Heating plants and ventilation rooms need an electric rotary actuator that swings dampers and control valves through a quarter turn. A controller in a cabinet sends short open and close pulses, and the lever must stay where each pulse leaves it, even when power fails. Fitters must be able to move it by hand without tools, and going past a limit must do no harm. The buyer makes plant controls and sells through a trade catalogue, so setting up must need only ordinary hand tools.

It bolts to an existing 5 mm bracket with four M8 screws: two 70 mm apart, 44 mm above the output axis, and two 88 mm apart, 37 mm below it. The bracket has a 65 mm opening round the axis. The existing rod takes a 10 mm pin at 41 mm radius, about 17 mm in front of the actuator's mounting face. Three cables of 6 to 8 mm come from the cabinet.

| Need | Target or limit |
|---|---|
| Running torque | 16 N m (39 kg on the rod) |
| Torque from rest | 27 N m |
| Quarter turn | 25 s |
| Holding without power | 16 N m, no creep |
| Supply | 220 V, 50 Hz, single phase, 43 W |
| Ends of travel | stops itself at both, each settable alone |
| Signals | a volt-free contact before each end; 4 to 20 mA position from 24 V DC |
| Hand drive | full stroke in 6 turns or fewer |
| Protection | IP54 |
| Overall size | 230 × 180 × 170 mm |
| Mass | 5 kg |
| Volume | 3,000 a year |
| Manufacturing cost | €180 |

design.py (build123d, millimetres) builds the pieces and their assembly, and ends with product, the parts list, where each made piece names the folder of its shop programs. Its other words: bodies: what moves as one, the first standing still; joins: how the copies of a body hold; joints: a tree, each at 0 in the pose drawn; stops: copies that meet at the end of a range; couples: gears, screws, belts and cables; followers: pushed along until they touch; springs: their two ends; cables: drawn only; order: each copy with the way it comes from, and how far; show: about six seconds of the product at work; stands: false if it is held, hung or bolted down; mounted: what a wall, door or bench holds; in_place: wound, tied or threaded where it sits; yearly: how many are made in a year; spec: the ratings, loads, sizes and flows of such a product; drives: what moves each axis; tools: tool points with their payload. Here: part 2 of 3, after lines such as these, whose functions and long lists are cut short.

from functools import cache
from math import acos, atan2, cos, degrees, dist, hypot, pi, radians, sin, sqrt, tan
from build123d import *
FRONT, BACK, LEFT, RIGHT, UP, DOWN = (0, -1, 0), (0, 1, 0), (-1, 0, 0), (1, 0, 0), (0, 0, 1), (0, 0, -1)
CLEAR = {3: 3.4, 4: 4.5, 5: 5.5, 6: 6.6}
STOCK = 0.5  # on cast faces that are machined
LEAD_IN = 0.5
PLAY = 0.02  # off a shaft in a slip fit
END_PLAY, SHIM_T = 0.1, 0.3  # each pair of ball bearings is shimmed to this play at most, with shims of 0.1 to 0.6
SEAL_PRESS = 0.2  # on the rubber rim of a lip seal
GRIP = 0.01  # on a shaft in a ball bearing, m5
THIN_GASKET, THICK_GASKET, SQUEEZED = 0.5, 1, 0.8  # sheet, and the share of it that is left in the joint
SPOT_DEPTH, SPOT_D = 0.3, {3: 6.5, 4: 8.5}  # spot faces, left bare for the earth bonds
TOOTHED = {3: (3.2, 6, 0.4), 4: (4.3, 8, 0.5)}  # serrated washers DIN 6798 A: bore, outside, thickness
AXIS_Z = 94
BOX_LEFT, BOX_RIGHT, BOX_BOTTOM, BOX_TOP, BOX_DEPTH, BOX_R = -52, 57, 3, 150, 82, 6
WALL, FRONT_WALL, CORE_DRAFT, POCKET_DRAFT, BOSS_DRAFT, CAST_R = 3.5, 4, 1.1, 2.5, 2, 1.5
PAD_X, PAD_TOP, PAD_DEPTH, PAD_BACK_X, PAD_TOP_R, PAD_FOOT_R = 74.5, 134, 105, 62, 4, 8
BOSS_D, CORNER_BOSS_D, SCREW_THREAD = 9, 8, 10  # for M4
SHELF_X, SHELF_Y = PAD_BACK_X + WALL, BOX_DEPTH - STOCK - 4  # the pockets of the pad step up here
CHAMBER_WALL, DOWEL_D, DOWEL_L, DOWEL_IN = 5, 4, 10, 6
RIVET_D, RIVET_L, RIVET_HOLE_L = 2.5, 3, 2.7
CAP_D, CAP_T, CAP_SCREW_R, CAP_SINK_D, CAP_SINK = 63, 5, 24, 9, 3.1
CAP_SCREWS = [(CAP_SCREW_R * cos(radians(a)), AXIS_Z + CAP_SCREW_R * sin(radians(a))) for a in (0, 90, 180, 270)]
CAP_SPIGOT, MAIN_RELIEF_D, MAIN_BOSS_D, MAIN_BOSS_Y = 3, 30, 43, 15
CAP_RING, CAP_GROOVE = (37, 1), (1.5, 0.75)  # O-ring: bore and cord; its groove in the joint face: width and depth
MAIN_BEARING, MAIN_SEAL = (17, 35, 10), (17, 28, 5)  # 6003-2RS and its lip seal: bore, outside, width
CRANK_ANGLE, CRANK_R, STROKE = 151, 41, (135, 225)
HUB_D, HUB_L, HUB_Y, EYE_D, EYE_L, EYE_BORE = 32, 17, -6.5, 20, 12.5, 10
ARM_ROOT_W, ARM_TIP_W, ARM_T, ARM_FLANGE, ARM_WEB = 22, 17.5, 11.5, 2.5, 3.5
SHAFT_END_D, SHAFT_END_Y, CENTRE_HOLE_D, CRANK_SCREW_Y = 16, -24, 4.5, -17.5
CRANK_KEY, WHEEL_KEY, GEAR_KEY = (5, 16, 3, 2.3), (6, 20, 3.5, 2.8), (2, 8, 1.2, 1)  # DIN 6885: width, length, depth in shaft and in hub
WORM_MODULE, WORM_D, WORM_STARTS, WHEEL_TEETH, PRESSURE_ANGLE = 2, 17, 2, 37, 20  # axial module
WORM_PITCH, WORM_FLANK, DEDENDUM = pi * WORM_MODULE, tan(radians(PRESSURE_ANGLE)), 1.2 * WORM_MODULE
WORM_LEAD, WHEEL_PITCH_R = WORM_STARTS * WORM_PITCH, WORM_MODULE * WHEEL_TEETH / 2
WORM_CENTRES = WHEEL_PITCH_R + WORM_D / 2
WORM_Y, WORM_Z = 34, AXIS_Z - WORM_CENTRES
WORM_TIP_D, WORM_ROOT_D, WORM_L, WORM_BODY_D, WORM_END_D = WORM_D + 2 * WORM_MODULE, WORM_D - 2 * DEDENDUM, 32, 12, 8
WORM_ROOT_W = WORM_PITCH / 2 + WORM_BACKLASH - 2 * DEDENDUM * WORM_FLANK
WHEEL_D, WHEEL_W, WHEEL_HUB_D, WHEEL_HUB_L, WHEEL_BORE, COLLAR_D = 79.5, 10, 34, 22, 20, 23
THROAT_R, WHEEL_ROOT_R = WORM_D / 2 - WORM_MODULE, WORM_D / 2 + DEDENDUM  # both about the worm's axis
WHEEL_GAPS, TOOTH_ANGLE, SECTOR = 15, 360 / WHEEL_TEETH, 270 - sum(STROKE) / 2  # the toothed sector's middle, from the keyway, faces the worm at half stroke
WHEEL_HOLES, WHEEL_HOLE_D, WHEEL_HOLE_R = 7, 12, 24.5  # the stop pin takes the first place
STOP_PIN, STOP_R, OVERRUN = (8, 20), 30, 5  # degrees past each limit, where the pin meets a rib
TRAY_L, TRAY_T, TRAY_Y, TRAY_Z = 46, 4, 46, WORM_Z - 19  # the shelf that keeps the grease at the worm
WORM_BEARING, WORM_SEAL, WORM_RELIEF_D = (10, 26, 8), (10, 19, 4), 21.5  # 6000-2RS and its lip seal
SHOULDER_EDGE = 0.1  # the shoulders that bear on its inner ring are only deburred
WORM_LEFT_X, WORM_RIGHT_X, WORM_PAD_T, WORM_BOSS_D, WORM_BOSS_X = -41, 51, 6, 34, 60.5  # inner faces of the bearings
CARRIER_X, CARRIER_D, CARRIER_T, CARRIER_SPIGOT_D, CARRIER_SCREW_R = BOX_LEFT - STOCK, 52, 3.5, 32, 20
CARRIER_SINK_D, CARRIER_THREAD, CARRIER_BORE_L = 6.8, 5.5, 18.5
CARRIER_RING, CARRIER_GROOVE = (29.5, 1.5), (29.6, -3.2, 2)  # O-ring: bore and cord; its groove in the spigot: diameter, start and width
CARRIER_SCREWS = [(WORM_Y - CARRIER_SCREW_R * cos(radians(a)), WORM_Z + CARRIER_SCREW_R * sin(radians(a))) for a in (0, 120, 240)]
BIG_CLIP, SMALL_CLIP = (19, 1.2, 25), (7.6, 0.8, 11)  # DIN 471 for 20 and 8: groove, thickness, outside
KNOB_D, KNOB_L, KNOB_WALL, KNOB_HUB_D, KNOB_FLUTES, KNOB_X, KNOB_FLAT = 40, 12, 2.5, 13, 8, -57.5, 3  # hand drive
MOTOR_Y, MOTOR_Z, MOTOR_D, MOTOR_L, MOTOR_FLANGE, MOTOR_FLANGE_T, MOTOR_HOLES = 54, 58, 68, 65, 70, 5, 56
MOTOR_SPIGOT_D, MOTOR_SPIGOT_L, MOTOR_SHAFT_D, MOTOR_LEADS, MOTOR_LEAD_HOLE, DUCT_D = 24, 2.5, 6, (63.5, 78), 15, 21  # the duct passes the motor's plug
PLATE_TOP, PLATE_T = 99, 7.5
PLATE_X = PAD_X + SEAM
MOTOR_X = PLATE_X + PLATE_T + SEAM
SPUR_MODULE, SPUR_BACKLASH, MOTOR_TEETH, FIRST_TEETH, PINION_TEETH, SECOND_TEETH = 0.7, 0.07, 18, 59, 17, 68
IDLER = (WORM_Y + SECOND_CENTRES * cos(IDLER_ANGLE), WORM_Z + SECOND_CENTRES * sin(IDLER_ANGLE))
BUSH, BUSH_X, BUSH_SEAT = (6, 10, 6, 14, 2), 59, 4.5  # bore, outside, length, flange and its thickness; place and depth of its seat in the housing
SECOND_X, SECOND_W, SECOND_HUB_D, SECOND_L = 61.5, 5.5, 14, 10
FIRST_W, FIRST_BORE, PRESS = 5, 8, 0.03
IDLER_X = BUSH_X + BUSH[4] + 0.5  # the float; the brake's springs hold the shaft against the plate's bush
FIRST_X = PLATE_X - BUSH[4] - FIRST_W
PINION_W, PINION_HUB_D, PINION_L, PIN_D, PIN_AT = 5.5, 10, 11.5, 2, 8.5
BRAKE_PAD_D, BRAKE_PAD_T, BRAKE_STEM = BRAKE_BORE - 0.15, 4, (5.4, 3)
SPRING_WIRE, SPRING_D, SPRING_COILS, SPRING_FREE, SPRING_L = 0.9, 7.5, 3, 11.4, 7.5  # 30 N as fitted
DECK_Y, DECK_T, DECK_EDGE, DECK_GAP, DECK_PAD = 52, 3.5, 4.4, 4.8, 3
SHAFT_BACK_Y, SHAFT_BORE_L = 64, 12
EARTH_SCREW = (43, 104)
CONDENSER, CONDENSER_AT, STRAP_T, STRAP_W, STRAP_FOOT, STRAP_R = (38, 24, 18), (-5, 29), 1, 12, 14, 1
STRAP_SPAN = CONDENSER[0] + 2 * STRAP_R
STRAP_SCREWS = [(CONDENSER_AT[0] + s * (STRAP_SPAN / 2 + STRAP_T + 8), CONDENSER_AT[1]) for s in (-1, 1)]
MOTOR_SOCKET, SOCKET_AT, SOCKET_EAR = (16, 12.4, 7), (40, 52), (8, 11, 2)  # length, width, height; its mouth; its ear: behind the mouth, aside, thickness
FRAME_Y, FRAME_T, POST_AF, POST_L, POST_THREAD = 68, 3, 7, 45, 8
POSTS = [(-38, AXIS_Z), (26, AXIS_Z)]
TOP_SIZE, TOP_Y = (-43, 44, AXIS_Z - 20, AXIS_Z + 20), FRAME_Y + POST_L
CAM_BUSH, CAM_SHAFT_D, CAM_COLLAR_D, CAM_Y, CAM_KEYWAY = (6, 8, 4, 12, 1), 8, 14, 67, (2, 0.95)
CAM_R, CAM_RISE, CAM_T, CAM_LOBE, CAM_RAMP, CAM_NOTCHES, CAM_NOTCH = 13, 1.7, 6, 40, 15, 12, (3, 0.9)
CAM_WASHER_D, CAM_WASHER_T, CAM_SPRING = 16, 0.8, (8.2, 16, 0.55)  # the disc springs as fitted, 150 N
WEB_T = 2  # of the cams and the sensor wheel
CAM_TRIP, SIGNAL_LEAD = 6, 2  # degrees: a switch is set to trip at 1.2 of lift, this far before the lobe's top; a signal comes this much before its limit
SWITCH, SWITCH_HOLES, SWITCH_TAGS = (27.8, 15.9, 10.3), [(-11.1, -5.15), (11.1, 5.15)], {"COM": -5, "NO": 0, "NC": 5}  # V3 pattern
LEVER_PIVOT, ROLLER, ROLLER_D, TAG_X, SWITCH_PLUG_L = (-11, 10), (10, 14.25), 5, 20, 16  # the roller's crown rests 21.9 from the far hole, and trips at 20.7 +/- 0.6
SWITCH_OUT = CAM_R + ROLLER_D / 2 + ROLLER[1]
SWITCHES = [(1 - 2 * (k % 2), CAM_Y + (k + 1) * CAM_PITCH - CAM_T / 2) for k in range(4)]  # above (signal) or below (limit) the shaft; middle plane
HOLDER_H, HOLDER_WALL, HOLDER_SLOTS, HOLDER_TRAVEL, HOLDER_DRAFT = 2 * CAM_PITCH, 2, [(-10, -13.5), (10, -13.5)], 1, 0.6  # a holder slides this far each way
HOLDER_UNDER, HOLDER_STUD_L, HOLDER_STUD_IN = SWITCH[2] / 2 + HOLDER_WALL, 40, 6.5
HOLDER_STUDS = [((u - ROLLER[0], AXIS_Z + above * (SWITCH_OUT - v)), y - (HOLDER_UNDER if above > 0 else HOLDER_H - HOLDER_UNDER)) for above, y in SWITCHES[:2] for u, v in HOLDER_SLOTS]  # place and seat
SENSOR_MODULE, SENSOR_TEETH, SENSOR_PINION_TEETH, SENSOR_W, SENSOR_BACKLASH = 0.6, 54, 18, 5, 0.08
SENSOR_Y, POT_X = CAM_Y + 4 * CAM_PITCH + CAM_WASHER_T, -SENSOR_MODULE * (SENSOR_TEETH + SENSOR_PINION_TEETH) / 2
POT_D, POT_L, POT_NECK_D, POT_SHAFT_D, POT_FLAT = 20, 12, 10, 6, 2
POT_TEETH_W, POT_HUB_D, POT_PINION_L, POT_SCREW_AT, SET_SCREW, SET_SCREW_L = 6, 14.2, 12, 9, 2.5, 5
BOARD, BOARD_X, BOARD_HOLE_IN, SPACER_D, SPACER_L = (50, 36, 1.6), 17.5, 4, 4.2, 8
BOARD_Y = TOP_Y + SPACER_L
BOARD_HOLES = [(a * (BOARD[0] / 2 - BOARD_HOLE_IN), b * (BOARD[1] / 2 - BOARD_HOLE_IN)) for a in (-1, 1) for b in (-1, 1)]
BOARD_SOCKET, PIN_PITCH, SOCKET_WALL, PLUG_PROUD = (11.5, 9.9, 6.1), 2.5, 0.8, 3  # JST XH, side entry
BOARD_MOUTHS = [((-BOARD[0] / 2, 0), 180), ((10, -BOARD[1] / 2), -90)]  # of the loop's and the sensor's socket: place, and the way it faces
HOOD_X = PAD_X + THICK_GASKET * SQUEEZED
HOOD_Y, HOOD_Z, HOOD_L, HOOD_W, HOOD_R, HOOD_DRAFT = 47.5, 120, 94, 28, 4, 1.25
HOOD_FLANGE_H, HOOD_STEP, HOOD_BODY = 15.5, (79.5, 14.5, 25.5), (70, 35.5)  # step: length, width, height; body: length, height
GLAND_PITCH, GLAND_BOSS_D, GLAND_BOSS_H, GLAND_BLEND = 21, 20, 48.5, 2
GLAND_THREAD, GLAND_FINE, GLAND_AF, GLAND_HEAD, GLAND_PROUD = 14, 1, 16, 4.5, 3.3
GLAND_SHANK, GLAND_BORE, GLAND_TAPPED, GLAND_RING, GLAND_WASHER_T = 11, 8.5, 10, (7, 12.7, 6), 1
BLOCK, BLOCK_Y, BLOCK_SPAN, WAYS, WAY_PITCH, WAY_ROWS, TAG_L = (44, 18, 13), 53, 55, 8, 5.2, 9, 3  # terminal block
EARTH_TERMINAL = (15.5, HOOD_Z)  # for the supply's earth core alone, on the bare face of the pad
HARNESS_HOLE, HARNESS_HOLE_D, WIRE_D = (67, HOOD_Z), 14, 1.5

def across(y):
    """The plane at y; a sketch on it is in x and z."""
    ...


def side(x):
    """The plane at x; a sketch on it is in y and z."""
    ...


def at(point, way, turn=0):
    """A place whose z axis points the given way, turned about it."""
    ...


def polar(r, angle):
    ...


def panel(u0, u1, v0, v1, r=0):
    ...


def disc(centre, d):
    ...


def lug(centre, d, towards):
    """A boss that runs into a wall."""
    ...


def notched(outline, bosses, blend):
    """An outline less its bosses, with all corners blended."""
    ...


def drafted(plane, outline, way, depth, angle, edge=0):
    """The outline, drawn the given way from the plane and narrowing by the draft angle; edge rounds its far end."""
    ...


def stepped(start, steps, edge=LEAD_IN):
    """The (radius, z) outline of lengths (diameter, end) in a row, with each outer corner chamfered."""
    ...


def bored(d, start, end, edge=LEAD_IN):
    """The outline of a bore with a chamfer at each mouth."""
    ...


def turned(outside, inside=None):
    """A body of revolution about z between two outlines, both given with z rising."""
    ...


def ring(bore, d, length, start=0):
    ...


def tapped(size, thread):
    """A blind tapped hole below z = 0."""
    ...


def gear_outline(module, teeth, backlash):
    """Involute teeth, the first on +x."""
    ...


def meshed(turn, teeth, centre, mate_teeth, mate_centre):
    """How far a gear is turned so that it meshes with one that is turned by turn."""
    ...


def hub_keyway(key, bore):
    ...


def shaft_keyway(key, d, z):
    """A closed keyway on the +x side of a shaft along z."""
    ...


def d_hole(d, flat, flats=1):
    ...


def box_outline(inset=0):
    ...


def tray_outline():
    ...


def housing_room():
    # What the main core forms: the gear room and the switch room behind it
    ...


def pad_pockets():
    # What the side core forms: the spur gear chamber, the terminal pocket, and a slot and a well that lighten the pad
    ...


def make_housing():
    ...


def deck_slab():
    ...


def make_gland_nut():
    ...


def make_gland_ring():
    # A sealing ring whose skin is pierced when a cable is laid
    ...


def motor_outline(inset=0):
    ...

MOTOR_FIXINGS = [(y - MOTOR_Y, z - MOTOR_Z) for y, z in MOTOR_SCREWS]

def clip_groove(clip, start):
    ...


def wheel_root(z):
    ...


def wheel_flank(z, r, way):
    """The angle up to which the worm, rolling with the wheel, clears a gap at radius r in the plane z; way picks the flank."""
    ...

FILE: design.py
def wheel_gap(z):
    radii = [wheel_root(z) + (WHEEL_D / 2 + 0.3 - wheel_root(z)) * k / 4 for k in range(5)]
    with BuildSketch(Plane.XY.offset(z)) as gap:
        with BuildLine():
            flanks = [Spline([polar(r, wheel_flank(z, r, way)) for r in radii]) for way in (-1, 1)]
            for end in (0, 1):
                Line(flanks[0] @ end, flanks[1] @ end)
        make_face()
    return gap.sketch


STOP_PLACE = polar(STOP_R, SECTOR + 180)
WHEEL_HOLE_PLACES = [polar(WHEEL_HOLE_R, SECTOR + 180 + 360 * k / WHEEL_HOLES) for k in range(1, WHEEL_HOLES)]


def make_worm_wheel():
    # A throated wheel whose flanks meet the worm along a line: 280 MPa at 16 N m, 365 at 27.
    # No hob here cuts a throat, so the gaps are milled, and only over the sector that meets the worm between the stops
    with BuildPart() as gap:
        loft([wheel_gap(k * (WHEEL_W + 1) / 6) for k in range(-3, 4)])
    with BuildPart() as wheel:
        Cylinder(WHEEL_D / 2, WHEEL_W)
        Torus(WORM_CENTRES, THROAT_R, mode=Mode.SUBTRACT)
        with PolarLocations(0, WHEEL_GAPS, SECTOR - TOOTH_ANGLE * (WHEEL_GAPS - 1) / 2, TOOTH_ANGLE * WHEEL_GAPS):
            add(gap.part, mode=Mode.SUBTRACT)
        Cylinder(WHEEL_HUB_D / 2, WHEEL_HUB_L)
        add(turned(bored(WHEEL_BORE, -WHEEL_HUB_L / 2, WHEEL_HUB_L / 2)), mode=Mode.SUBTRACT)
        extrude(hub_keyway(WHEEL_KEY, WHEEL_BORE), amount=WHEEL_HUB_L, both=True, mode=Mode.SUBTRACT)
        with Locations(WHEEL_HOLE_PLACES):
            Hole(WHEEL_HOLE_D / 2)
        with Locations(STOP_PLACE):
            Hole((STOP_PIN[0] - PRESS) / 2)
    return wheel.part


CAP_NOSE, CAP_GROOVE_D = CAP_SPIGOT - SHIM_T - END_PLAY, sum(CAP_RING)
CAP_OUTSIDE = stepped(-CAP_NOSE, [(MAIN_BEARING[1] - 2 * PLAY, 0), (CAP_D, CAP_T)], 0.4)
CAP_SEAL_Z = 0.5 - CAP_NOSE
CAP_INSIDE = [(MAIN_RELIEF_D / 2, -CAP_NOSE), (MAIN_RELIEF_D / 2, CAP_SEAL_Z), (MAIN_SEAL[1] / 2 + 0.3, CAP_SEAL_Z), (MAIN_SEAL[1] / 2, CAP_SEAL_Z + 0.5),
              (MAIN_SEAL[1] / 2, CAP_SEAL_Z + MAIN_SEAL[2]), (MAIN_SEAL[0] / 2 + 1, CAP_SEAL_Z + MAIN_SEAL[2]), (MAIN_SEAL[0] / 2 + 1, CAP_T)]


def make_bearing_cap():
    with BuildPart() as cap:
        add(turned(CAP_OUTSIDE, CAP_INSIDE))
        with Locations((0, 0, CAP_T)):
            with PolarLocations(CAP_SCREW_R, len(CAP_SCREWS)):
                CounterBoreHole(CLEAR[4] / 2, CAP_SINK_D / 2, CAP_SINK)
        add(ring(CAP_GROOVE_D - CAP_GROOVE[0], CAP_GROOVE_D + CAP_GROOVE[0], CAP_GROOVE[1]), mode=Mode.SUBTRACT)
    return cap.part


@cache
def cast_crank():
    """The hub's back face is z = 0, and the eye lies on +x."""
    arm_z = HUB_L - 0.5 - ARM_T
    with BuildPart() as casting:
        with BuildSketch(Plane.XY.offset(arm_z)):
            Polygon((0, -ARM_ROOT_W / 2), (CRANK_R, -ARM_TIP_W / 2), (CRANK_R, ARM_TIP_W / 2), (0, ARM_ROOT_W / 2), align=None)
        extrude(amount=ARM_T)
        fillet(casting.edges().filter_by(lambda e: e.length > CRANK_R - 1), 0.6)
        for x, d, low in ((0, HUB_D, -2 * STOCK), (CRANK_R, EYE_D, HUB_L - EYE_L)):
            boss = Solid.make_cylinder(d / 2, HUB_L - low, Plane((x, 0, low)))
            add(boss.fillet(0.8, boss.edges().filter_by(GeomType.CIRCLE)))
        with BuildSketch(mode=Mode.PRIVATE) as recess:
            root, tip = ARM_ROOT_W / 2 - ARM_FLANGE, ARM_TIP_W / 2 - ARM_FLANGE
            Polygon((0, -root), (CRANK_R, -tip), (CRANK_R, tip), (0, root), align=None)
            add([disc((0, 0), HUB_D + 0.6), disc((CRANK_R, 0), EYE_D + 0.6)], mode=Mode.SUBTRACT)
            fillet(recess.vertices(), 1.5)
        depth = (ARM_T - ARM_WEB) / 2
        add(drafted(Plane.XY.offset(arm_z + ARM_T), recess.sketch, DOWN, depth, 3, 0.8), mode=Mode.SUBTRACT)
        add(drafted(Plane.XY.offset(arm_z), recess.sketch, UP, depth, 3, 0.8), mode=Mode.SUBTRACT)
        with Locations((CRANK_R, 0)):
            Hole(EYE_BORE / 2 - 1)
    return casting.part


def make_crank():
    with BuildPart() as crank:
        add(cast_crank())
        extrude(disc((0, 0), HUB_D + 1), amount=-2, mode=Mode.SUBTRACT)
        Hole(SHAFT_END_D / 2)
        with Locations((CRANK_R, 0)):
            Hole(EYE_BORE / 2)
        extrude(hub_keyway(CRANK_KEY, SHAFT_END_D), amount=HUB_L, mode=Mode.SUBTRACT)
        extrude(side(0) * disc((0, HUB_Y - CRANK_SCREW_Y), CLEAR[5]), amount=-HUB_D, mode=Mode.SUBTRACT)
    return crank.part


# Worm and spur gears: along z, which points to the motor

KNOB_CLIP_X, GEAR_CLIP_X = KNOB_X - KNOB_L - SMALL_CLIP[1] - 0.1, SECOND_X + SECOND_L
WORM_ENDS = (KNOB_CLIP_X - 1.6, GEAR_CLIP_X + 2.5)
WORM_STEPS = [(WORM_END_D - PLAY, KNOB_X), (WORM_BEARING[0] + GRIP, WORM_LEFT_X), (WORM_BODY_D, -WORM_L / 2), (WORM_TIP_D, WORM_L / 2), (WORM_BODY_D, WORM_RIGHT_X), (WORM_BEARING[0] + GRIP, SECOND_X), (WORM_END_D - PLAY, WORM_ENDS[1])]
GEAR_KEY_X, WORM_CENTRE_D = SECOND_X + SECOND_L / 2, 3


def worm_outline(steps):
    """The stepped shaft, with square shoulders for its bearings and the thread's ends run down to the body at 45 degrees."""
    body, tip = WORM_BODY_D / 2, WORM_TIP_D / 2
    run = tip - body
    seats = [p for p in stepped(WORM_ENDS[0], steps, 0.4) if p[0] < (WORM_BEARING[0] / 2 + body) / 2]
    shoulders = stepped(WORM_LEFT_X, [(WORM_BODY_D, WORM_RIGHT_X)], SHOULDER_EDGE)
    thread = [(body, -WORM_L / 2), (tip, run - WORM_L / 2), (tip, WORM_L / 2 - run), (body, WORM_L / 2)]
    return [p for p in seats if p[1] < 0] + shoulders[:2] + thread + shoulders[2:] + [p for p in seats if p[1] > 0]


def make_worm():
    # No wheel here grinds a thread, so the hardened flanks are polished
    root, out = WORM_ROOT_D / 2, WORM_TIP_D / 2 + 0.2
    mouth = WORM_ROOT_W / 2 + (out - root) * WORM_FLANK
    with BuildPart() as turn:
        with BuildSketch(Plane.XZ):
            Polygon((root, -WORM_ROOT_W / 2), (out, -mouth), (out, mouth), (root, WORM_ROOT_W / 2), align=None)
        with BuildLine():
            Helix(WORM_LEAD, WORM_LEAD, WORM_D / 2)
        sweep(is_frenet=True)
    with BuildPart() as worm:
        add(turned(worm_outline(WORM_STEPS)))
        for k in range(-4, 4):  # one turn of each start in turn
            add(Pos(0, 0, k * WORM_PITCH) * turn.part, mode=Mode.SUBTRACT)
        add([clip_groove(SMALL_CLIP, KNOB_CLIP_X), clip_groove(SMALL_CLIP, GEAR_CLIP_X), shaft_keyway(GEAR_KEY, WORM_END_D, GEAR_KEY_X)], mode=Mode.SUBTRACT)
        for s in (-1, 1):
            extrude(side(s * KNOB_FLAT) * panel(-WORM_END_D, WORM_END_D, WORM_ENDS[0], KNOB_X), amount=s * WORM_END_D, mode=Mode.SUBTRACT)
        with Locations(Location((0, 0, WORM_ENDS[0]), (180, 0, 0)), (0, 0, WORM_ENDS[1])):  # centre holes
            Cone(0, WORM_CENTRE_D / 2, WORM_CENTRE_D / 2 / tan(radians(30)), align=(Align.CENTER, Align.CENTER, Align.MAX), mode=Mode.SUBTRACT)
    return worm.part


CARRIER_DEEP = CARRIER_X - WORM_LEFT_X  # the carrier's z points outward from its seat
CARRIER_OUTSIDE = stepped(CARRIER_DEEP, [(CARRIER_SPIGOT_D - 2 * PLAY, 0), (CARRIER_D, CARRIER_T)])
CARRIER_SEAL_Z = CARRIER_DEEP + WORM_BEARING[2] + END_PLAY + SHIM_T + 1
CARRIER_INSIDE = [(WORM_BEARING[1] / 2 + LEAD_IN, CARRIER_DEEP), (WORM_BEARING[1] / 2, CARRIER_DEEP + LEAD_IN), (WORM_BEARING[1] / 2, CARRIER_SEAL_Z - 1), (WORM_RELIEF_D / 2, CARRIER_SEAL_Z - 1),
                  (WORM_RELIEF_D / 2, CARRIER_SEAL_Z), (WORM_SEAL[1] / 2 + 0.3, CARRIER_SEAL_Z), (WORM_SEAL[1] / 2, CARRIER_SEAL_Z + 0.5), (WORM_SEAL[1] / 2, CARRIER_SEAL_Z + WORM_SEAL[2]),
                  (WORM_SEAL[0] / 2 + 1, CARRIER_SEAL_Z + WORM_SEAL[2]), (WORM_SEAL[0] / 2 + 1, CARRIER_T)]


def make_worm_carrier():
    with BuildPart() as carrier:
        add(turned(CARRIER_OUTSIDE, CARRIER_INSIDE))
        add(ring(CARRIER_GROOVE[0], CARRIER_D, CARRIER_GROOVE[2], CARRIER_GROOVE[1]), mode=Mode.SUBTRACT)
        with Locations((0, 0, CARRIER_T)):
            with PolarLocations(CARRIER_SCREW_R, len(CARRIER_SCREWS)):
                CounterSinkHole(CLEAR[3] / 2, CARRIER_SINK_D / 2, counter_sink_angle=90)
    return carrier.part


def knob_outline(inset=0):
    with BuildSketch() as sketch:
        Circle(KNOB_D / 2 - inset)
        with PolarLocations(KNOB_D / 2 + 3, KNOB_FLUTES):
            Circle(5.5 + inset, mode=Mode.SUBTRACT)
        fillet(sketch.vertices(), 4 - inset)
    return sketch.sketch


def knob_core():
    depth = KNOB_L - KNOB_WALL
    with BuildPart() as core:
        add(drafted(Plane.XY, knob_outline(KNOB_WALL), UP, depth, 1))
        add(drafted(Plane.XY.offset(depth), disc((0, 0), KNOB_HUB_D + 0.4), DOWN, depth, 1), mode=Mode.SUBTRACT)
        fillet(core.edges().group_by(Axis.Z)[-1], 0.8)
        add(drafted(Plane.XY, d_hole(WORM_END_D + 0.26, KNOB_FLAT + 0.14, 2), UP, KNOB_L, 0.55))
    return core.part


def make_hand_knob():
    with BuildPart() as knob:
        add(drafted(Plane.XY, knob_outline(), UP, KNOB_L, 1, 1.5))
        add(knob_core(), mode=Mode.SUBTRACT)
    return knob.part


def spur_teeth(teeth):
    return gear_outline(SPUR_MODULE, teeth, SPUR_BACKLASH)


def make_worm_gear():
    with BuildPart() as gear:
        extrude(spur_teeth(SECOND_TEETH), amount=SECOND_W)
        Cylinder(SECOND_HUB_D / 2, SECOND_L, align=(Align.CENTER, Align.CENTER, Align.MIN))
        add(turned(bored(WORM_END_D, 0, SECOND_L, 0.3)), mode=Mode.SUBTRACT)
        extrude(hub_keyway(GEAR_KEY, WORM_END_D), amount=SECOND_L, mode=Mode.SUBTRACT)
    return gear.part


IDLER_FACE, JOURNAL_L = FIRST_X - IDLER_X, BUSH[2] - 0.5
IDLER_STEPS = [(BUSH[0] - 0.03, 0), (SPUR_MODULE * (PINION_TEETH + 2), IDLER_FACE), (FIRST_BORE + PRESS, IDLER_FACE + FIRST_W), (BUSH[0] - 0.03, IDLER_FACE + FIRST_W + JOURNAL_L)]


def make_pinion_shaft():
    with BuildPart() as shaft:
        extrude(spur_teeth(PINION_TEETH), amount=IDLER_FACE)
        add(turned(stepped(-JOURNAL_L, IDLER_STEPS, 0.3)), mode=Mode.INTERSECT)
        add(turned([(min(r, FIRST_BORE / 2 + 1), z) for r, z in stepped(-JOURNAL_L, IDLER_STEPS, 0.3) if r < FIRST_BORE / 2 + 1 or z in (0, IDLER_FACE)]))
    return shaft.part


def make_first_wheel():
    with BuildPart() as gear:
        extrude(spur_teeth(FIRST_TEETH), amount=FIRST_W)
        add(turned(bored(FIRST_BORE, 0, FIRST_W, 0.3)), mode=Mode.SUBTRACT)
    return gear.part


def make_motor_pinion():
    with BuildPart() as pinion:
        extrude(spur_teeth(MOTOR_TEETH), amount=PINION_W)
        Cylinder(PINION_HUB_D / 2, PINION_L, align=(Align.CENTER, Align.CENTER, Align.MIN))
        add(turned(bored(MOTOR_SHAFT_D, 0, PINION_L, 0.3)), mode=Mode.SUBTRACT)
        extrude(side(0) * disc((0, PIN_AT), PIN_D), amount=PINION_HUB_D, both=True, mode=Mode.SUBTRACT)
    return pinion.part


BRAKE_PAD_OUTSIDE = stepped(-BRAKE_STEM[1], [(BRAKE_STEM[0], 0), (BRAKE_PAD_D, BRAKE_PAD_T)], 0.3)[:-2] + [(BRAKE_PAD_D / 2, BRAKE_PAD_T)]


def make_brake_pad():
    with BuildPart() as pad:
        add(turned(BRAKE_PAD_OUTSIDE))
    return pad.part


def make_brake_spring():
    return ring(SPRING_D - 2 * SPRING_WIRE, SPRING_D, SPRING_L)


# Switch unit

BOARD_SCREWS = [(BOARD_X + u, AXIS_Z + v) for u, v in BOARD_HOLES]
TOP_HOLES = [*((p, CLEAR[4]) for p in POSTS), ((POT_X, AXIS_Z), POT_NECK_D + 0.15)]


def make_frame_top():
    # Its bush centres it on the cam shaft before the posts' screws are tightened
    with BuildPart() as plate:
        with BuildSketch():
            add(panel(*TOP_SIZE, 4))
            add([disc((0, AXIS_Z), CAM_BUSH[1]), *(disc(p, d) for p, d in TOP_HOLES), *(disc(p, SPACER_D) for p in BOARD_SCREWS)], mode=Mode.SUBTRACT)
        extrude(amount=FRAME_T)
    return plate.part


CAM_SHAFT_Y = SHAFT_BACK_Y - SHAFT_BORE_L + 1  # the cam shaft's z is the product's y
CAM_THREAD_Y = (SENSOR_Y + SENSOR_W, TOP_Y - CAM_BUSH[4] - 0.5)
CAM_SHAFT_STEPS = [(CAM_SHAFT_D + PRESS, SHAFT_BACK_Y), (CAM_COLLAR_D, CAM_Y), (CAM_SHAFT_D, CAM_THREAD_Y[1]), (CAM_BUSH[0] - 0.05, TOP_Y + FRAME_T + 1)]


def make_cam_shaft():
    width, depth = CAM_KEYWAY
    with BuildPart() as shaft:
        add(turned(stepped(CAM_SHAFT_Y, CAM_SHAFT_STEPS, 0.3)))
        extrude(side(CAM_SHAFT_D / 2 - depth) * lug((0, CAM_Y), width, (0, TOP_Y)), amount=CAM_COLLAR_D, mode=Mode.SUBTRACT)
    return shaft.part


def make_cam_washer():
    # Its tab lies in the shaft's keyway, so a cam that is turned doesn't drag the next
    width, depth = CAM_KEYWAY
    tab = panel(CAM_SHAFT_D / 2 - depth + 0.1, CAM_SHAFT_D, PLAY - width / 2, width / 2 - PLAY)
    with BuildPart() as washer:
        with BuildSketch():
            Circle(CAM_WASHER_D / 2)
            add(notched(disc((0, 0), CAM_SHAFT_D + 0.1), [tab], 0.2), mode=Mode.SUBTRACT)
        extrude(amount=CAM_WASHER_T)
    return washer.part


def holder_cores():
    """The slots for the studs, and the window under the hook's barb."""
    slots = [lug((u, v - HOLDER_TRAVEL), CLEAR[4], (u, v + HOLDER_TRAVEL)) for u, v in HOLDER_SLOTS]
    window = panel(-SWITCH[0] / 2 - 0.3, 2 - SWITCH[0] / 2, -2.8, 2.8, 0.3)
    return [*(drafted(Plane.XY, slot, UP, HOLDER_H, HOLDER_DRAFT) for slot in slots), drafted(Plane.XY, window, UP, HOLDER_WALL + SWITCH[2] + 0.05, HOLDER_DRAFT)]


def make_switch_holder():
    # Two pins place the switch and a hook keeps it, so no metal comes near its tags; z = 0 is the underside of the floor
    end, back, lug_d = -SWITCH[0] / 2, -SWITCH[1] / 2 - 0.25, CLEAR[4] + 2 * HOLDER_WALL
    with BuildSketch() as wall:
        add(panel(end - 2, TAG_X, back - HOLDER_WALL, back))
        for u, v in HOLDER_SLOTS:
            add([disc((u, v - HOLDER_TRAVEL), lug_d), panel(u - lug_d / 2, u + lug_d / 2, v - HOLDER_TRAVEL, back - 1)])
    with BuildPart() as holder:
        add(drafted(Plane.XY, wall.sketch, UP, HOLDER_H, HOLDER_DRAFT))
        add(drafted(Plane.XY, panel(end - 2, TAG_X, back - HOLDER_WALL, 7), UP, HOLDER_WALL, HOLDER_DRAFT))
        add(drafted(Plane.XY, panel(end - 1.7, end + 0.7, -2, 2), UP, HOLDER_H - 0.1, HOLDER_DRAFT))
        with BuildSketch(Plane.XZ):  # lead-in of the hook
            Polygon((end - 0.3, HOLDER_H), (end + 0.7, HOLDER_H - 1.2), (end + 0.7, HOLDER_H), align=None)
        extrude(amount=3, both=True, mode=Mode.SUBTRACT)
        with Locations([(u, v, HOLDER_WALL) for u, v in SWITCH_HOLES]):
            Cone(1.5, 1.4, 6, align=(Align.CENTER, Align.CENTER, Align.MIN))
        add(holder_cores(), mode=Mode.SUBTRACT)
    return holder.part


def cam_outline():
    top, foot = CAM_LOBE / 2, CAM_LOBE / 2 + CAM_RAMP
    with BuildSketch() as sketch:
        with BuildLine():
            ThreePointArc(*(polar(CAM_R + CAM_RISE, a) for a in (-top, 0, top)))
            ThreePointArc(*(polar(CAM_R, a) for a in (foot, 180, -foot)))
            for s in (-1, 1):
                Line(polar(CAM_R + CAM_RISE, s * top), polar(CAM_R, s * foot))
        make_face()
    return sketch.sketch


def webbed(outline, thickness, rim_d):
    """A moulded disc on the cam shaft, cored out on both faces between hub and rim."""
    depth, hub = (thickness - WEB_T) / 2, CAM_SHAFT_D / 2 + 2.5
    with BuildPart() as wheel:
        extrude(outline, amount=thickness)
        Hole(CAM_SHAFT_D / 2 + 0.05)
        for face, floor in ((0, depth), (thickness, thickness - depth)):
            with BuildSketch(Plane.XZ) as groove:
                Polygon((hub, face), (hub + 0.2, floor), (rim_d / 2 - 0.2, floor), (rim_d / 2, face), align=None)
                fillet(groove.vertices().filter_by_position(Axis.Y, floor - 0.1, floor + 0.1), 0.6)
            revolve(axis=Axis.Z, mode=Mode.SUBTRACT)
    return wheel.part


def make_cam():
    # A screwdriver in the notches, which lie beside the roller's track, turns it against 0.3 N m of friction
    with BuildPart() as cam:
        add(webbed(cam_outline(), CAM_T, 2 * CAM_R - 4))
        with BuildSketch():
            with PolarLocations(CAM_R, CAM_NOTCHES):
                Rectangle(6, CAM_NOTCH[0])
        extrude(amount=CAM_NOTCH[1], mode=Mode.SUBTRACT)
    return cam.part


def make_sensor_wheel():
    return webbed(gear_outline(SENSOR_MODULE, SENSOR_TEETH, SENSOR_BACKLASH), SENSOR_W, SENSOR_MODULE * SENSOR_TEETH - 5)


def sensor_pinion_core():
    return drafted(Plane.XY.offset(POT_PINION_L), d_hole(POT_SHAFT_D + 0.26, POT_FLAT + 0.14), DOWN, POT_PINION_L, 0.55)


def moulded_sensor_pinion():
    with BuildPart() as pinion:
        extrude(gear_outline(SENSOR_MODULE, SENSOR_PINION_TEETH, SENSOR_BACKLASH), amount=POT_TEETH_W)
        add(drafted(Plane.XY.offset(POT_TEETH_W), disc((0, 0), POT_HUB_D), UP, POT_PINION_L - POT_TEETH_W, 1, 0.4))
        add(sensor_pinion_core(), mode=Mode.SUBTRACT)
    return pinion.part


def make_sensor_pinion():
    with BuildPart() as pinion:
        add(moulded_sensor_pinion())
        extrude(side(0) * disc((0, POT_SCREW_AT), SET_SCREW), amount=POT_HUB_D, mode=Mode.SUBTRACT)
    return pinion.part


FOAM, FOAM_SQUEEZED = (30, STRAP_W, 3), 2  # the pad under the strap
STRAP_RISE, STRAP_HOLE_D = CONDENSER[2] + FOAM_SQUEEZED - DECK_PAD, 5


def make_capacitor_strap():
    leg, toe = (STRAP_SPAN + STRAP_T) / 2, STRAP_SPAN / 2 + STRAP_T + STRAP_FOOT
    low, high = STRAP_T / 2, STRAP_RISE + STRAP_T / 2
    with BuildPart() as strap:
        with BuildSketch(Plane.XZ):
            with BuildLine():
                middle = FilletPolyline((-toe, low), (-leg, low), (-leg, high), (leg, high), (leg, low), (toe, low), radius=STRAP_R + STRAP_T / 2)
            trace(middle, line_width=STRAP_T)
        extrude(amount=STRAP_W / 2, both=True)
        with Locations([(x - CONDENSER_AT[0], 0) for x, _ in STRAP_SCREWS]):
            Hole(STRAP_HOLE_D / 2)
    return strap.part


def make_converter_board():
    with BuildPart() as board:
        with BuildSketch():
            Rectangle(*BOARD[:2])
            with Locations(BOARD_HOLES):
                Circle(1.6, mode=Mode.SUBTRACT)
        extrude(amount=BOARD[2])
    return board.part


PLATE_WASHER_T, PLATE_LOCK_T = 1.6, 1.3  # ISO 7089 and DIN 128, M6
WASHER_T, LOCK_T, LOCK_NUT_H = 0.8, 1.2, 9.2  # ISO 7089 and DIN 7980, M4; ISO 10511, M8


@cache
def make_pan_screw(size, length):
    d, height = {3: (5.6, 2.4), 4: (8, 3.1), 5: (9.5, 3.7)}[size]
    with BuildPart() as screw:
        with BuildSketch(Plane.XZ):
            with BuildLine():
                Polyline((0, height), (0, -length), (0.38 * size, -length), (size / 2, 0.12 * size - length), (size / 2, 0), (d / 2, 0), (d / 2, 0.4 * height))
                ThreePointArc((d / 2, 0.4 * height), (0.42 * d, 0.8 * height), (0.27 * d, height))
                Line((0.27 * d, height), (0, height))
            make_face()
        revolve(axis=Axis.Z)
        for plane in (Plane.XZ, Plane.YZ):  # cross recess
            with BuildSketch(plane):
                Polygon((-0.1 * d, 0.25 * height), (0.1 * d, 0.25 * height), (0.26 * d, height), (-0.26 * d, height), align=None)
            extrude(amount=0.06 * d, both=True, mode=Mode.SUBTRACT)
    return screw.part


def make_countersunk_screw(size, length):
    r = 1.12 * size
    with BuildPart() as screw:
        add(turned([(0.4 * size, -length), (size / 2, 0.1 * size - length), (size / 2, size / 2 - r), (r, 0)]))
        with BuildSketch():
            RegularPolygon(size / 3, 6, major_radius=False)
        extrude(amount=-1.5, mode=Mode.SUBTRACT)
    return screw.part


def hexagon(across_flats, height):
    with BuildPart() as head:
        with BuildSketch():
            RegularPolygon(across_flats / 2, 6, major_radius=False)
        extrude(amount=height)
        edge, r = 0.07 * across_flats, across_flats / 2
        add(turned([(r - 0.05, 0), (1.2 * r, edge), (1.2 * r, height - edge), (r - 0.05, height)]), mode=Mode.INTERSECT)
    return head.part


def make_hex_bolt(size, length):
    with BuildPart() as bolt:
        add([hexagon(10, 4), turned([(0.4 * size, -length), (size / 2, 0.1 * size - length), (size / 2, 0)])])
    return bolt.part


def make_nut(size, across_flats, height):
    with BuildPart() as nut:
        add(hexagon(across_flats, height))
        Hole(size / 2)
    return nut.part


def make_frame_post():
    with BuildPart() as post:
        add([hexagon(POST_AF, POST_L), turned(stepped(1.5 - POST_THREAD, [(4, 1)], 0.4))])
        with Locations((0, 0, POST_L)):
            add(tapped(4, POST_THREAD), mode=Mode.SUBTRACT)
    return post.part


def make_o_ring(bore, cord):
    with BuildPart() as seal:
        Torus((bore + cord) / 2, cord / 2)
    return seal.part

def make_worm_grease():
    # The pack on the shelf, in which the worm dips
    with BuildPart() as pack:
        extrude(across(FRONT_WALL + 1) * panel(-TRAY_L / 2, TRAY_L / 2, TRAY_Z, WORM_Z), amount=FRONT_WALL + 1 - TRAY_Y)
        add(drafted(across(FRONT_WALL), tray_outline(), BACK, TRAY_Y - FRONT_WALL, CORE_DRAFT), mode=Mode.SUBTRACT)
        extrude(side(0) * disc((WORM_Y, WORM_Z), WORM_TIP_D + 0.2), amount=TRAY_L, both=True, mode=Mode.SUBTRACT)
    return pack.part


def make_spur_grease():
    # The pack on the chamber's floor, in which the first wheel dips
    with BuildPart() as pack:
        extrude(side(BUSH_X + 1) * panel(IDLER[0], SHELF_Y - 1, BOX_BOTTOM, IDLER[1] - 8), amount=PAD_X - BUSH_X - 1)
        add(pad_pockets(), mode=Mode.INTERSECT)
        extrude(side(FIRST_X - 0.1) * disc(IDLER, SPUR_MODULE * (FIRST_TEETH + 2) + 0.2), amount=2 * FIRST_W, mode=Mode.SUBTRACT)
    return pack.part


def make_rim_seal():
    # A bead in the groove between the gear plate's rim and the wall keeps grease and wear out of the switch room
    with BuildPart() as bead:
        extrude(across(DECK_Y + 1) * box_outline(), amount=1 - DECK_T)
        add(housing_room(), mode=Mode.INTERSECT)
        add(Pos(0, DECK_Y, 0) * deck_slab(), mode=Mode.SUBTRACT)
    return bead.part


def make_lock_nut():
    with BuildPart() as nut:
        add([hexagon(13, 6.8), turned([(6.1, 6.8), (6.1, 8.3), (5.2, LOCK_NUT_H)])])
        Hole(CAM_SHAFT_D / 2)
    return nut.part


def raceway(bearing, play=0):
    """The outline of the inner ring, with the raceway in which the balls run."""
    bore, d, width = bearing
    land, low, high = bore / 2 + 0.16 * (d - bore) + play, width / 3 + play, 2 * width / 3 - play
    return [(land, 0), (land, low), (land - 0.6, low), (land - 0.6, high), (land, high), (land, width)]


def make_inner_ring(bearing):
    return turned(raceway(bearing), bored(bearing[0], 0, bearing[2], 0.3))


def make_outer_ring(bearing):
    bore, d, width = bearing
    band, race = raceway(bearing, 0.1), d / 2 - 0.16 * (d - bore)
    return turned(stepped(0, [(d, width)], 0.3), [(race, 0), (race, 0.3), (band[0][0], 0.3), *band[1:-1], (band[0][0], width - 0.3), (race, width - 0.3), (race, width)])


def make_lip_seal(seal):
    bore, d, width = seal
    r, rim = bore / 2, (d + SEAL_PRESS) / 2
    return turned([(d / 2 - 1.2, 0), (rim, 0), (rim, width)], [(d / 2 - 1.2, width - 1.2), (r + 1.8, width - 1.2), (r + 1.4, 0.6), (r + 0.4, 0.6), (r - 0.2, 1.4), (r + 0.7, width)])


def make_flanged_bush(bush):
    bore, d, length, flange, thickness = bush
    r = (d + PRESS) / 2
    return turned([(r - 0.2, thickness - length), (r, thickness - length + 0.3), (r, 0), (flange / 2, 0), (flange / 2, thickness)], bored(bore, thickness - length, thickness, 0.2))


def make_key(key, d):
    """As it lies in its shaft."""
    return shaft_keyway(key, d, 0)


def make_circlip(clip):
    groove, thickness, d = clip
    with BuildPart() as circlip:
        with BuildSketch():
            Circle(d / 2)
            Circle(groove / 2, mode=Mode.SUBTRACT)
            add(panel(-d, 0, -groove / 14, groove / 14), mode=Mode.SUBTRACT)
        extrude(amount=thickness)
    return circlip.part


def make_pin(d, length):
    return turned(stepped(0, [(d, length)], d / 10))


def make_drive_rivet():
    with BuildPart() as rivet:
        with BuildSketch(Plane.XZ):
            with BuildLine():
                Polyline((0, 1.6), (0, -RIVET_L), (RIVET_D / 2, -RIVET_L), (RIVET_D / 2, 0), (2.6, 0))
                RadiusArc((2.6, 0), (0, 1.6), -2.95)
            make_face()
        revolve(axis=Axis.Z)
        with BuildSketch():  # three grooves, whose raised lips bite in the hole
            with PolarLocations(RIVET_D / 2, 3):
                Circle(0.2)
        extrude(amount=-RIVET_L, mode=Mode.SUBTRACT)
    return rivet.part


def make_grommet(hole, wall):
    r = hole / 2
    return turned([(r + 1.5, -wall - 1.2), (r + 1.5, -wall), (r + 0.2, -wall), (r + 0.2, 0), (r + 1.5, 0), (r + 1.5, 1.2)], bored(hole - 2.5, -wall - 1.2, 1.2, 0.6))


def make_motor():
    with BuildPart() as motor:
        Cylinder(MOTOR_D / 2, MOTOR_L, align=(Align.CENTER, Align.CENTER, Align.MIN))
        fillet(motor.edges().group_by(Axis.Z)[-1], 4)
        add(ring(MOTOR_D - 0.6, MOTOR_D + 1, 0.4, MOTOR_L - 9), mode=Mode.SUBTRACT)  # joint of the end shield
        extrude(motor_outline(), amount=MOTOR_FLANGE_T)
        add(turned(stepped(-MOTOR_SPIGOT_L, [(MOTOR_SPIGOT_D - 2 * PLAY, 1)])))
        with Locations(MOTOR_FIXINGS):
            Hole(CLEAR[4] / 2)
        add(turned([(MOTOR_SHAFT_D / 2 + 0.02, -MOTOR_SPIGOT_L), (MOTOR_SHAFT_D / 2 + 0.02, 8), (18.3, 8), (18.3, 52), (MOTOR_SHAFT_D / 2 + 0.02, 52), (MOTOR_SHAFT_D / 2 + 0.02, 60)]), mode=Mode.SUBTRACT)
    return motor.part


def make_motor_rotor():
    tip = FIRST_X - MOTOR_X
    with BuildPart() as rotor:
        add(turned(stepped(tip, [(MOTOR_SHAFT_D - PLAY, 8.1), (36, 51.9), (MOTOR_SHAFT_D - PLAY, 59)], 0.3)))
        extrude(side(0) * disc((0, tip + PIN_AT), PIN_D), amount=MOTOR_SHAFT_D, both=True, mode=Mode.SUBTRACT)
    return rotor.part


def make_switch():
    length, height, thickness = SWITCH
    with BuildPart() as switch:
        with BuildSketch():
            RectangleRounded(length, height, 2)
            with Locations(SWITCH_HOLES):
                Circle(1.55, mode=Mode.SUBTRACT)
        extrude(amount=thickness / 2, both=True)
        with Locations((-5, height / 2)):  # well of the button
            Box(4, 4, 4, mode=Mode.SUBTRACT)
        with Locations([(LEVER_PIVOT[0], LEVER_PIVOT[1] - 0.5, s * 3.05) for s in (-1, 1)]):  # ears of the lever
            Box(4, 4, 2)
        extrude(disc(LEVER_PIVOT, 1.55), amount=thickness, both=True, mode=Mode.SUBTRACT)
        with Locations([((length / 2 + TAG_X) / 2, v) for v in SWITCH_TAGS.values()]):
            Box(TAG_X - length / 2, 0.5, 4.8)
    return switch.part


def make_switch_lever():
    (pu, pv), (ru, rv) = LEVER_PIVOT, ROLLER
    with BuildPart() as lever:
        with BuildSketch():
            Polygon((pu, pv), (ru, rv - ROLLER_D / 2 + 0.1), (ru, rv - ROLLER_D / 2 + 0.7), (pu, pv + 0.6), align=None)
            add([disc(LEVER_PIVOT, 2.6), disc(ROLLER, ROLLER_D)])
        extrude(amount=2, both=True)
        extrude(disc(LEVER_PIVOT, 1.5), amount=4, both=True)
        extrude(panel(-6.3, -3.7, SWITCH[1] / 2 - 0.8, pv + 0.8), amount=1.5, both=True)  # button
    return lever.part


def make_switch_plug():
    # Shrouds the tags; its rib would meet the holder's floor if it were turned over
    with BuildPart() as plug:
        extrude(panel(SWITCH[0] / 2, SWITCH[0] / 2 + SWITCH_PLUG_L, -SWITCH[1] / 2, SWITCH[1] / 2, 0.5), amount=SWITCH[2] / 2 - 0.5, both=True)
        extrude(panel(SWITCH[0] / 2, TAG_X, -1, 1), amount=SWITCH[2] / 2 + 1)
        add(make_switch(), mode=Mode.SUBTRACT)
    return plug.part


def plug_body(size):
    """A keyed plug, as it lies in a socket that stands on z = 0 with its mouth at x = 0."""
    length, width, height = size
    with BuildPart() as plug:
        with BuildSketch(side(-length / 2)):
            add([panel(SOCKET_WALL - width / 2, width / 2 - SOCKET_WALL, SOCKET_WALL, height - SOCKET_WALL), panel(0.5, 2, height / 2, height)])
        extrude(amount=length / 2 + PLUG_PROUD)
    return plug.part


def socket_body(size):
    length, width, height = size
    with BuildPart() as socket:
        extrude(panel(-length, 0, -width / 2, width / 2), amount=height)
        add(plug_body(size), mode=Mode.SUBTRACT)
    return socket.part


def make_motor_socket():
    behind, aside, thickness = SOCKET_EAR
    with BuildPart() as socket:
        extrude(lug((-behind, -aside), BOSS_D, (-behind, -MOTOR_SOCKET[1] / 2)), amount=thickness)
        add(socket_body(MOTOR_SOCKET))
        add(plug_body(MOTOR_SOCKET), mode=Mode.SUBTRACT)
        with Locations((-behind, -aside)):
            Hole(CLEAR[4] / 2)
    return socket.part


POT_NECK_L, POT_TAG, POT_TAG_PITCH = 8, (5, POT_L + 3), 4.2


def make_potentiometer():
    with BuildPart() as pot:
        add(turned([(POT_NECK_D / 2, -POT_NECK_L), (POT_NECK_D / 2, 0), (POT_D / 2, 0), (POT_D / 2, POT_L)]))
        add(turned([(POT_SHAFT_D / 2 + 0.02, -POT_NECK_L), (POT_SHAFT_D / 2 + 0.02, 2), (7, 2), (7, 5)]), mode=Mode.SUBTRACT)
        with Locations([(-POT_TAG[0], k * POT_TAG_PITCH, POT_L + 2) for k in (-1, 0, 1)]):
            Box(0.5, 2, 4)
    return pot.part


def make_potentiometer_shaft():
    tip = SENSOR_Y - TOP_Y - FRAME_T
    with BuildPart() as shaft:
        add(turned([(POT_SHAFT_D / 2, tip), (POT_SHAFT_D / 2, 2.05), (6.5, 2.05), (6.5, 4.95)]))
        extrude(side(POT_FLAT) * panel(-POT_SHAFT_D, POT_SHAFT_D, tip, tip + POT_PINION_L), amount=POT_SHAFT_D, mode=Mode.SUBTRACT)
    return shaft.part


CONDENSER_TAGS, CONDENSER_TAG, PUSH_ON = [(10, 9), (-10, 9)], (6.3, 0.8, 8), (9, 4, 18)


def make_capacitor():
    length, width, height = CONDENSER
    with BuildPart() as capacitor:
        Box(length, width, height, align=(Align.CENTER, Align.CENTER, Align.MIN))
        fillet(capacitor.edges().filter_by(Axis.Y), 1.5)
        with Locations([(u, v, height) for u, v in CONDENSER_TAGS]):
            Box(*CONDENSER_TAG, align=(Align.CENTER, Align.CENTER, Align.MIN))
    return capacitor.part


def make_capacitor_plug():
    with BuildPart() as plug:
        Box(*PUSH_ON, align=(Align.CENTER, Align.CENTER, Align.MIN))
        fillet(plug.edges().filter_by(Axis.Z), 1)
        Box(*CONDENSER_TAG, align=(Align.CENTER, Align.CENTER, Align.MIN), mode=Mode.SUBTRACT)
    return plug.part


TERMINALS = [((k - (WAYS - 1) / 2) * WAY_PITCH, s * WAY_ROWS / 2) for s in (1, -1) for k in range(WAYS)]
BLOCK_EAR_T = 3


def make_terminal_block():
    length, width, height = BLOCK
    with BuildPart() as block:
        with BuildSketch():
            Rectangle(length, width)
            SlotCenterToCenter(BLOCK_SPAN, 7)
            with GridLocations(BLOCK_SPAN, 0, 2, 1):
                Circle(CLEAR[3] / 2, mode=Mode.SUBTRACT)
        extrude(amount=BLOCK_EAR_T)
        Box(length, width, height, align=(Align.CENTER, Align.CENTER, Align.MIN))
        with Locations([(u, v * 1.2, height) for u, v in TERMINALS]):  # a cell for each way, with its screw and solder tag
            Box(WAY_PITCH - 1, WAY_ROWS - 0.5, 10, mode=Mode.SUBTRACT)
        with Locations([(u, v, height - 4) for u, v in TERMINALS]):
            Cylinder(1.8, 2)
        with Locations([(u, v, -TAG_L / 2) for u, v in TERMINALS]):
            Box(0.8, 2.5, TAG_L)
    return block.part


LUG_L, LUG_T = 12, 0.8


def make_earth_lug():
    with BuildPart() as terminal:
        with BuildSketch():
            Circle(4)
            add(panel(-1.5, 1.5, 0, LUG_L))
            Circle(2.15, mode=Mode.SUBTRACT)
        extrude(amount=LUG_T)
        extrude(across(LUG_L) * disc((0, 1.6), 3.2), amount=5)
    return terminal.part


# Wiring

def wire(colour, *corners):
    """A lead through the corners, each rounded as widely as its neighbours allow."""
    points = [Vector(p) for p in corners]
    ways = [(b - a).normalized() for a, b in zip(points, points[1:])]
    need = [0, *(tan(radians(u.get_angle(v)) / 2) for u, v in zip(ways, ways[1:])), 0]
    room = [(b - a).length / max(m + n, 0.01) for a, b, m, n in zip(points, points[1:], need, need[1:])]
    through = [(points[0], ways[0])]
    for k in range(1, len(points) - 1):
        reach = need[k] * min(room[k - 1], room[k], 8)
        through += [(points[k] - ways[k - 1] * reach, ways[k - 1]), (points[k] + ways[k] * reach, ways[k])]
    through.append((points[-1], ways[-1]))
    through = [stop for stop, after in zip(through, [*through[1:], None]) if not after or (after[0] - stop[0]).length > 0.3]
    return {"d": WIRE_D, "finish": f"{colour} plastic", "through": [["frame", [round(v, 2) for v in p], [round(v, 3) for v in way]] for p, way in through]}


LANES = [polar(r, 360 * k / count + start) for r, count, start in ((3.8, 10, 0), (1.7, 5, 18)) for k in range(count)]


def from_terminal(number, lane, inner_x):
    """Corners from a solder tag, through the pocket and the grommet, to inner_x in the switch room."""
    tag = Vector(PAD_X - TAG_L, BLOCK_Y + TERMINALS[number - 1][0], HOOD_Z + TERMINALS[number - 1][1])
    mouth = Vector(BOX_RIGHT + 1.5, HARNESS_HOLE[0] + LANES[lane][0], HARNESS_HOLE[1] + LANES[lane][1])
    run, aside = tag.X - mouth.X, dist((tag.Y, tag.Z), (mouth.Y, mouth.Z))
    bend = min((run**2 + aside**2) / (4 * run), run / 2)
    layer = (number % 3 - 1) * 0.27  # neighbours cross the pocket at three depths
    return [tag, tag - Vector(bend * (1 + layer), 0, 0), mouth + Vector(bend * (1 - layer), 0, 0), Vector(inner_x, mouth.Y, mouth.Z)]


def switch_tag(k, name, x=SWITCH[0] / 2 + SWITCH_PLUG_L - ROLLER[0]):
    """Where a lead enters the switch's plug."""
    above, y = SWITCHES[k]
    return x, y, AXIS_Z + above * (SWITCH_OUT - SWITCH_TAGS[name])


def capacitor_tag(k, aside, y=DECK_Y + DECK_T + CONDENSER[2] + PUSH_ON[2]):
    return CONDENSER_AT[0] - CONDENSER_TAGS[k][0] + aside, y, CONDENSER_AT[1] + CONDENSER_TAGS[k][1]


def motor_lead(k, x=MOTOR_X):
    u, v = polar(2.2, 90 * k)
    return x, MOTOR_LEADS[0] + u, MOTOR_LEADS[1] + v


ON_MOTOR_SOCKET = at((SOCKET_AT[0], DECK_Y + DECK_T + DECK_PAD, SOCKET_AT[1]), BACK, 90)
ON_BOARD_SOCKETS = [at((BOARD_X, BOARD_Y + BOARD[2], AXIS_Z), BACK) * Pos(*mouth) * Rot(0, 0, turn) for mouth, turn in BOARD_MOUTHS]


def way_of(socket, size, k, out=PLUG_PROUD):
    """A point on the line of a socket's way k (-1, 0 or 1), this far before its mouth."""
    return (socket * Pos(out, k * (size[1] - 2 * SOCKET_WALL) * 0.3, size[2] / 2)).position


def harness():
    earth = Vector(EARTH_SCREW[0], DECK_Y + DECK_T + DECK_PAD + 1.6, EARTH_SCREW[1] - LUG_L)
    leads = [wire("green", motor_lead(1), motor_lead(1, earth.X + 4), earth - Vector(0, 0, 7), earth)]
    rear = {k: [way_of(ON_MOTOR_SOCKET, MOTOR_SOCKET, k, -MOTOR_SOCKET[0] - out) for out in (9 - 2 * k, 0)] for k in (-1, 0, 1)}
    for k, n, colour in ((1, 2, "blue"), (0, 3, "brown"), (-1, 0, "black")):  # motor to its plug
        top = way_of(ON_MOTOR_SOCKET, MOTOR_SOCKET, k)
        leads += [wire(colour, motor_lead(n), motor_lead(n, top.X), top + Vector(0, 0, 7), top)]
    leads += [wire("blue", *from_terminal(1, 0, 48), (49, 80, HOOD_Z - 14), (49, 80, rear[1][0].Z), *rear[1])]
    for k, number, lanes, colour in ((1, 2, (7, 8), "brown"), (3, 4, (14, 9), "black")):  # limit switches
        for n, (name, lane) in enumerate(zip(("COM", "NO"), lanes)):
            x = 39 + k - 4 * n
            leads += [wire(colour, *from_terminal(number + n, lane, x + 3), (x, SWITCHES[k][1], AXIS_Z + 6), switch_tag(k, name, x), switch_tag(k, name))]
        tag, x, y = k // 2, 33 - 2 * k, 105 - 2 * k
        leads += [wire(colour, switch_tag(k, "NC"), switch_tag(k, "NC", x), (x, y + 1, switch_tag(k, "NC")[2]), (x, y, capacitor_tag(tag, 0)[2]), capacitor_tag(tag, 1.5, y), capacitor_tag(tag, 1.5))]
        low = rear[-tag][0]
        leads += [wire(colour, capacitor_tag(tag, -1.5), capacitor_tag(tag, -1.5, y), (low.X, y, low.Z), *rear[-tag])]
    for k, number, lanes in ((0, 9, (4, 5, 6)), (2, 12, (11, 12, 13))):  # signal switches
        for n, (name, lane) in enumerate(zip(SWITCH_TAGS, lanes)):
            leads += [wire("white", *from_terminal(number + n, lane, 44), switch_tag(k, name, 28), switch_tag(k, name))]
    for k, number, lane, colour in ((-1, 7, 3, "red"), (0, 8, 2, "grey"), (1, 16, 1, "yellow")):  # loop and potentiometer
        loop, sensor = ([way_of(socket, BOARD_SOCKET, k, PLUG_PROUD + out) for out in (reach, 0)] for socket, reach in zip(ON_BOARD_SOCKETS, (5, 8 - 2 * k)))
        leads += [wire(colour, *from_terminal(number, lane, 46), (48, 90, HOOD_Z + 2 * k), (loop[0].X, TOP_Y, loop[0].Z), *loop)]
        tag = Vector(POT_X + POT_TAG[0] + 0.25, TOP_Y + FRAME_T + POT_TAG[1], AXIS_Z - k * POT_TAG_PITCH)
        leads += [wire(colour, tag, tag + Vector(7 - 2 * k, 0, 0), (tag.X + 7 - 2 * k, tag.Y - 3, sensor[0].Z), *sensor)]
    return leads


# Places in the product

def on_output(y, turn=0):
    return at((0, y, AXIS_Z), FRONT, CRANK_ANGLE + turn)


WHEEL_TOOTH_X = WHEEL_PITCH_R * radians((CRANK_ANGLE + SECTOR + TOOTH_ANGLE / 2 - 270) % TOOTH_ANGLE)
WORM_TURN = 90 - 360 * WHEEL_TOOTH_X / WORM_LEAD
IDLER_TURN = meshed(WORM_TURN, SECOND_TEETH, (WORM_Y, WORM_Z), PINION_TEETH, IDLER)
MOTOR_TURN = meshed(IDLER_TURN, FIRST_TEETH, IDLER, MOTOR_TEETH, (MOTOR_Y, MOTOR_Z))
POT_TURN = meshed(CRANK_ANGLE, SENSOR_TEETH, (0, AXIS_Z), SENSOR_PINION_TEETH, (POT_X, AXIS_Z))
TRAVEL = [a - CRANK_ANGLE for a in STROKE]
CAM_TURNS = [90 * above - end - way * (CAM_LOBE / 2 + CAM_TRIP - SIGNAL_LEAD * (above > 0)) for (above, _), end, way in zip(SWITCHES, (TRAVEL[0], TRAVEL[0], TRAVEL[1], TRAVEL[1]), (-1, -1, 1, 1))]
STOPS = [TRAVEL[0] - OVERRUN, TRAVEL[1] + OVERRUN]
RATIO = WHEEL_TEETH / WORM_STARTS * SECOND_TEETH / PINION_TEETH * FIRST_TEETH / MOTOR_TEETH


def on_worm(x, way=RIGHT):
    return at((x, WORM_Y, WORM_Z), RIGHT, WORM_TURN) * (Rot(180, 0, 0) if way == LEFT else Location())


def on_switch(above, y):
    return Location(Plane((-ROLLER[0], y, AXIS_Z + above * SWITCH_OUT), x_dir=RIGHT, z_dir=(0, above, 0)))


def squeezed(thickness):
    return thickness * (1 - SQUEEZED) / 2


def copies(name, *numbers):
    return [f"{name}-{n}" for n in numbers]


def first(name, count):
    return copies(name, *range(1, count + 1))


def put(names, way, travel):
    return {"put": names if isinstance(names, list) else [names], "from": list(way), "travel": travel}


if __name__ == "__main__":
    m3x6, m3x8 = (make_pan_screw(3, length) for length in (6, 8))
    m4x6, m4x8, m4x10, m4x12, m4x20 = (make_pan_screw(4, length) for length in (6, 8, 10, 12, 20))
    sealing_washer, washer4, lock_washer4, nut4 = ring(4.2, 8, 1), ring(4.3, 9, WASHER_T), ring(4.1, 7, LOCK_T), make_nut(4, 7, 3.2)
    toothed3, toothed4, washer6, lock_washer6 = ring(*TOOTHED[3]), ring(*TOOTHED[4]), ring(6.4, 12, PLATE_WASHER_T), ring(6.1, 11.8, PLATE_LOCK_T)
    main_inner, main_outer, worm_inner, worm_outer = (f(b) for b in (MAIN_BEARING, WORM_BEARING) for f in (make_inner_ring, make_outer_ring))
    bush, cam_bush, dowel, small_clip = make_flanged_bush(BUSH), make_flanged_bush(CAM_BUSH), make_pin(DOWEL_D, DOWEL_L), make_circlip(SMALL_CLIP)
    cam, switch, lever, post, spacer = make_cam(), make_switch(), make_switch_lever(), make_frame_post(), ring(3, SPACER_D, SPACER_L)
    holder, holder_stud, switch_plug, cam_washer = make_switch_holder(), turned(stepped(-HOLDER_STUD_L, [(4, 0)], 0.4)), make_switch_plug(), make_cam_washer()
    brake_pad, brake_spring, push_on, board_socket, board_plug = make_brake_pad(), make_brake_spring(), make_capacitor_plug(), socket_body(BOARD_SOCKET), plug_body(BOARD_SOCKET)
    gland_nut, gland_ring, gland_washer = make_gland_nut(), make_gland_ring(), ring(GLAND_BORE, GLAND_RING[1], GLAND_WASHER_T)
    bolt, rivet, sunk_screw = make_hex_bolt(6, 20), make_drive_rivet(), make_countersunk_screw(3, 8)
    plate_face, deck_back, top_back = PLATE_X + PLATE_T, DECK_Y + DECK_T, TOP_Y + FRAME_T
    main_bearings, worm_bearings = (CAP_SPIGOT + MAIN_BEARING[2], DECK_Y + MAIN_BEARING[2]), (WORM_LEFT_X - WORM_BEARING[2], WORM_RIGHT_X)
    stack_y, gland_x = SENSOR_Y + SENSOR_W + CAM_WASHER_T, HOOD_X + GLAND_BOSS_H + GLAND_PROUD
    on_motor = at((FIRST_X, MOTOR_Y, MOTOR_Z), RIGHT, MOTOR_TURN)
    on_pot = at((POT_X, top_back, AXIS_Z), BACK, 180 - POT_TURN)
    hood_seat = HOOD_X + HOOD_FLANGE_H - SPOT_DEPTH
    on_studs = [at((x, y, z), BACK) for (x, z), y in HOLDER_STUDS]
    on_capacitor, on_terminal = at((CONDENSER_AT[0], deck_back, CONDENSER_AT[1]), BACK), at((PAD_X, *EARTH_TERMINAL), RIGHT)
    on_crank_screw = on_output(CRANK_SCREW_Y) * Rot(0, -90, 0)

    assembly = Compound(children=[
        Location() * make_housing(),  # Housing-1
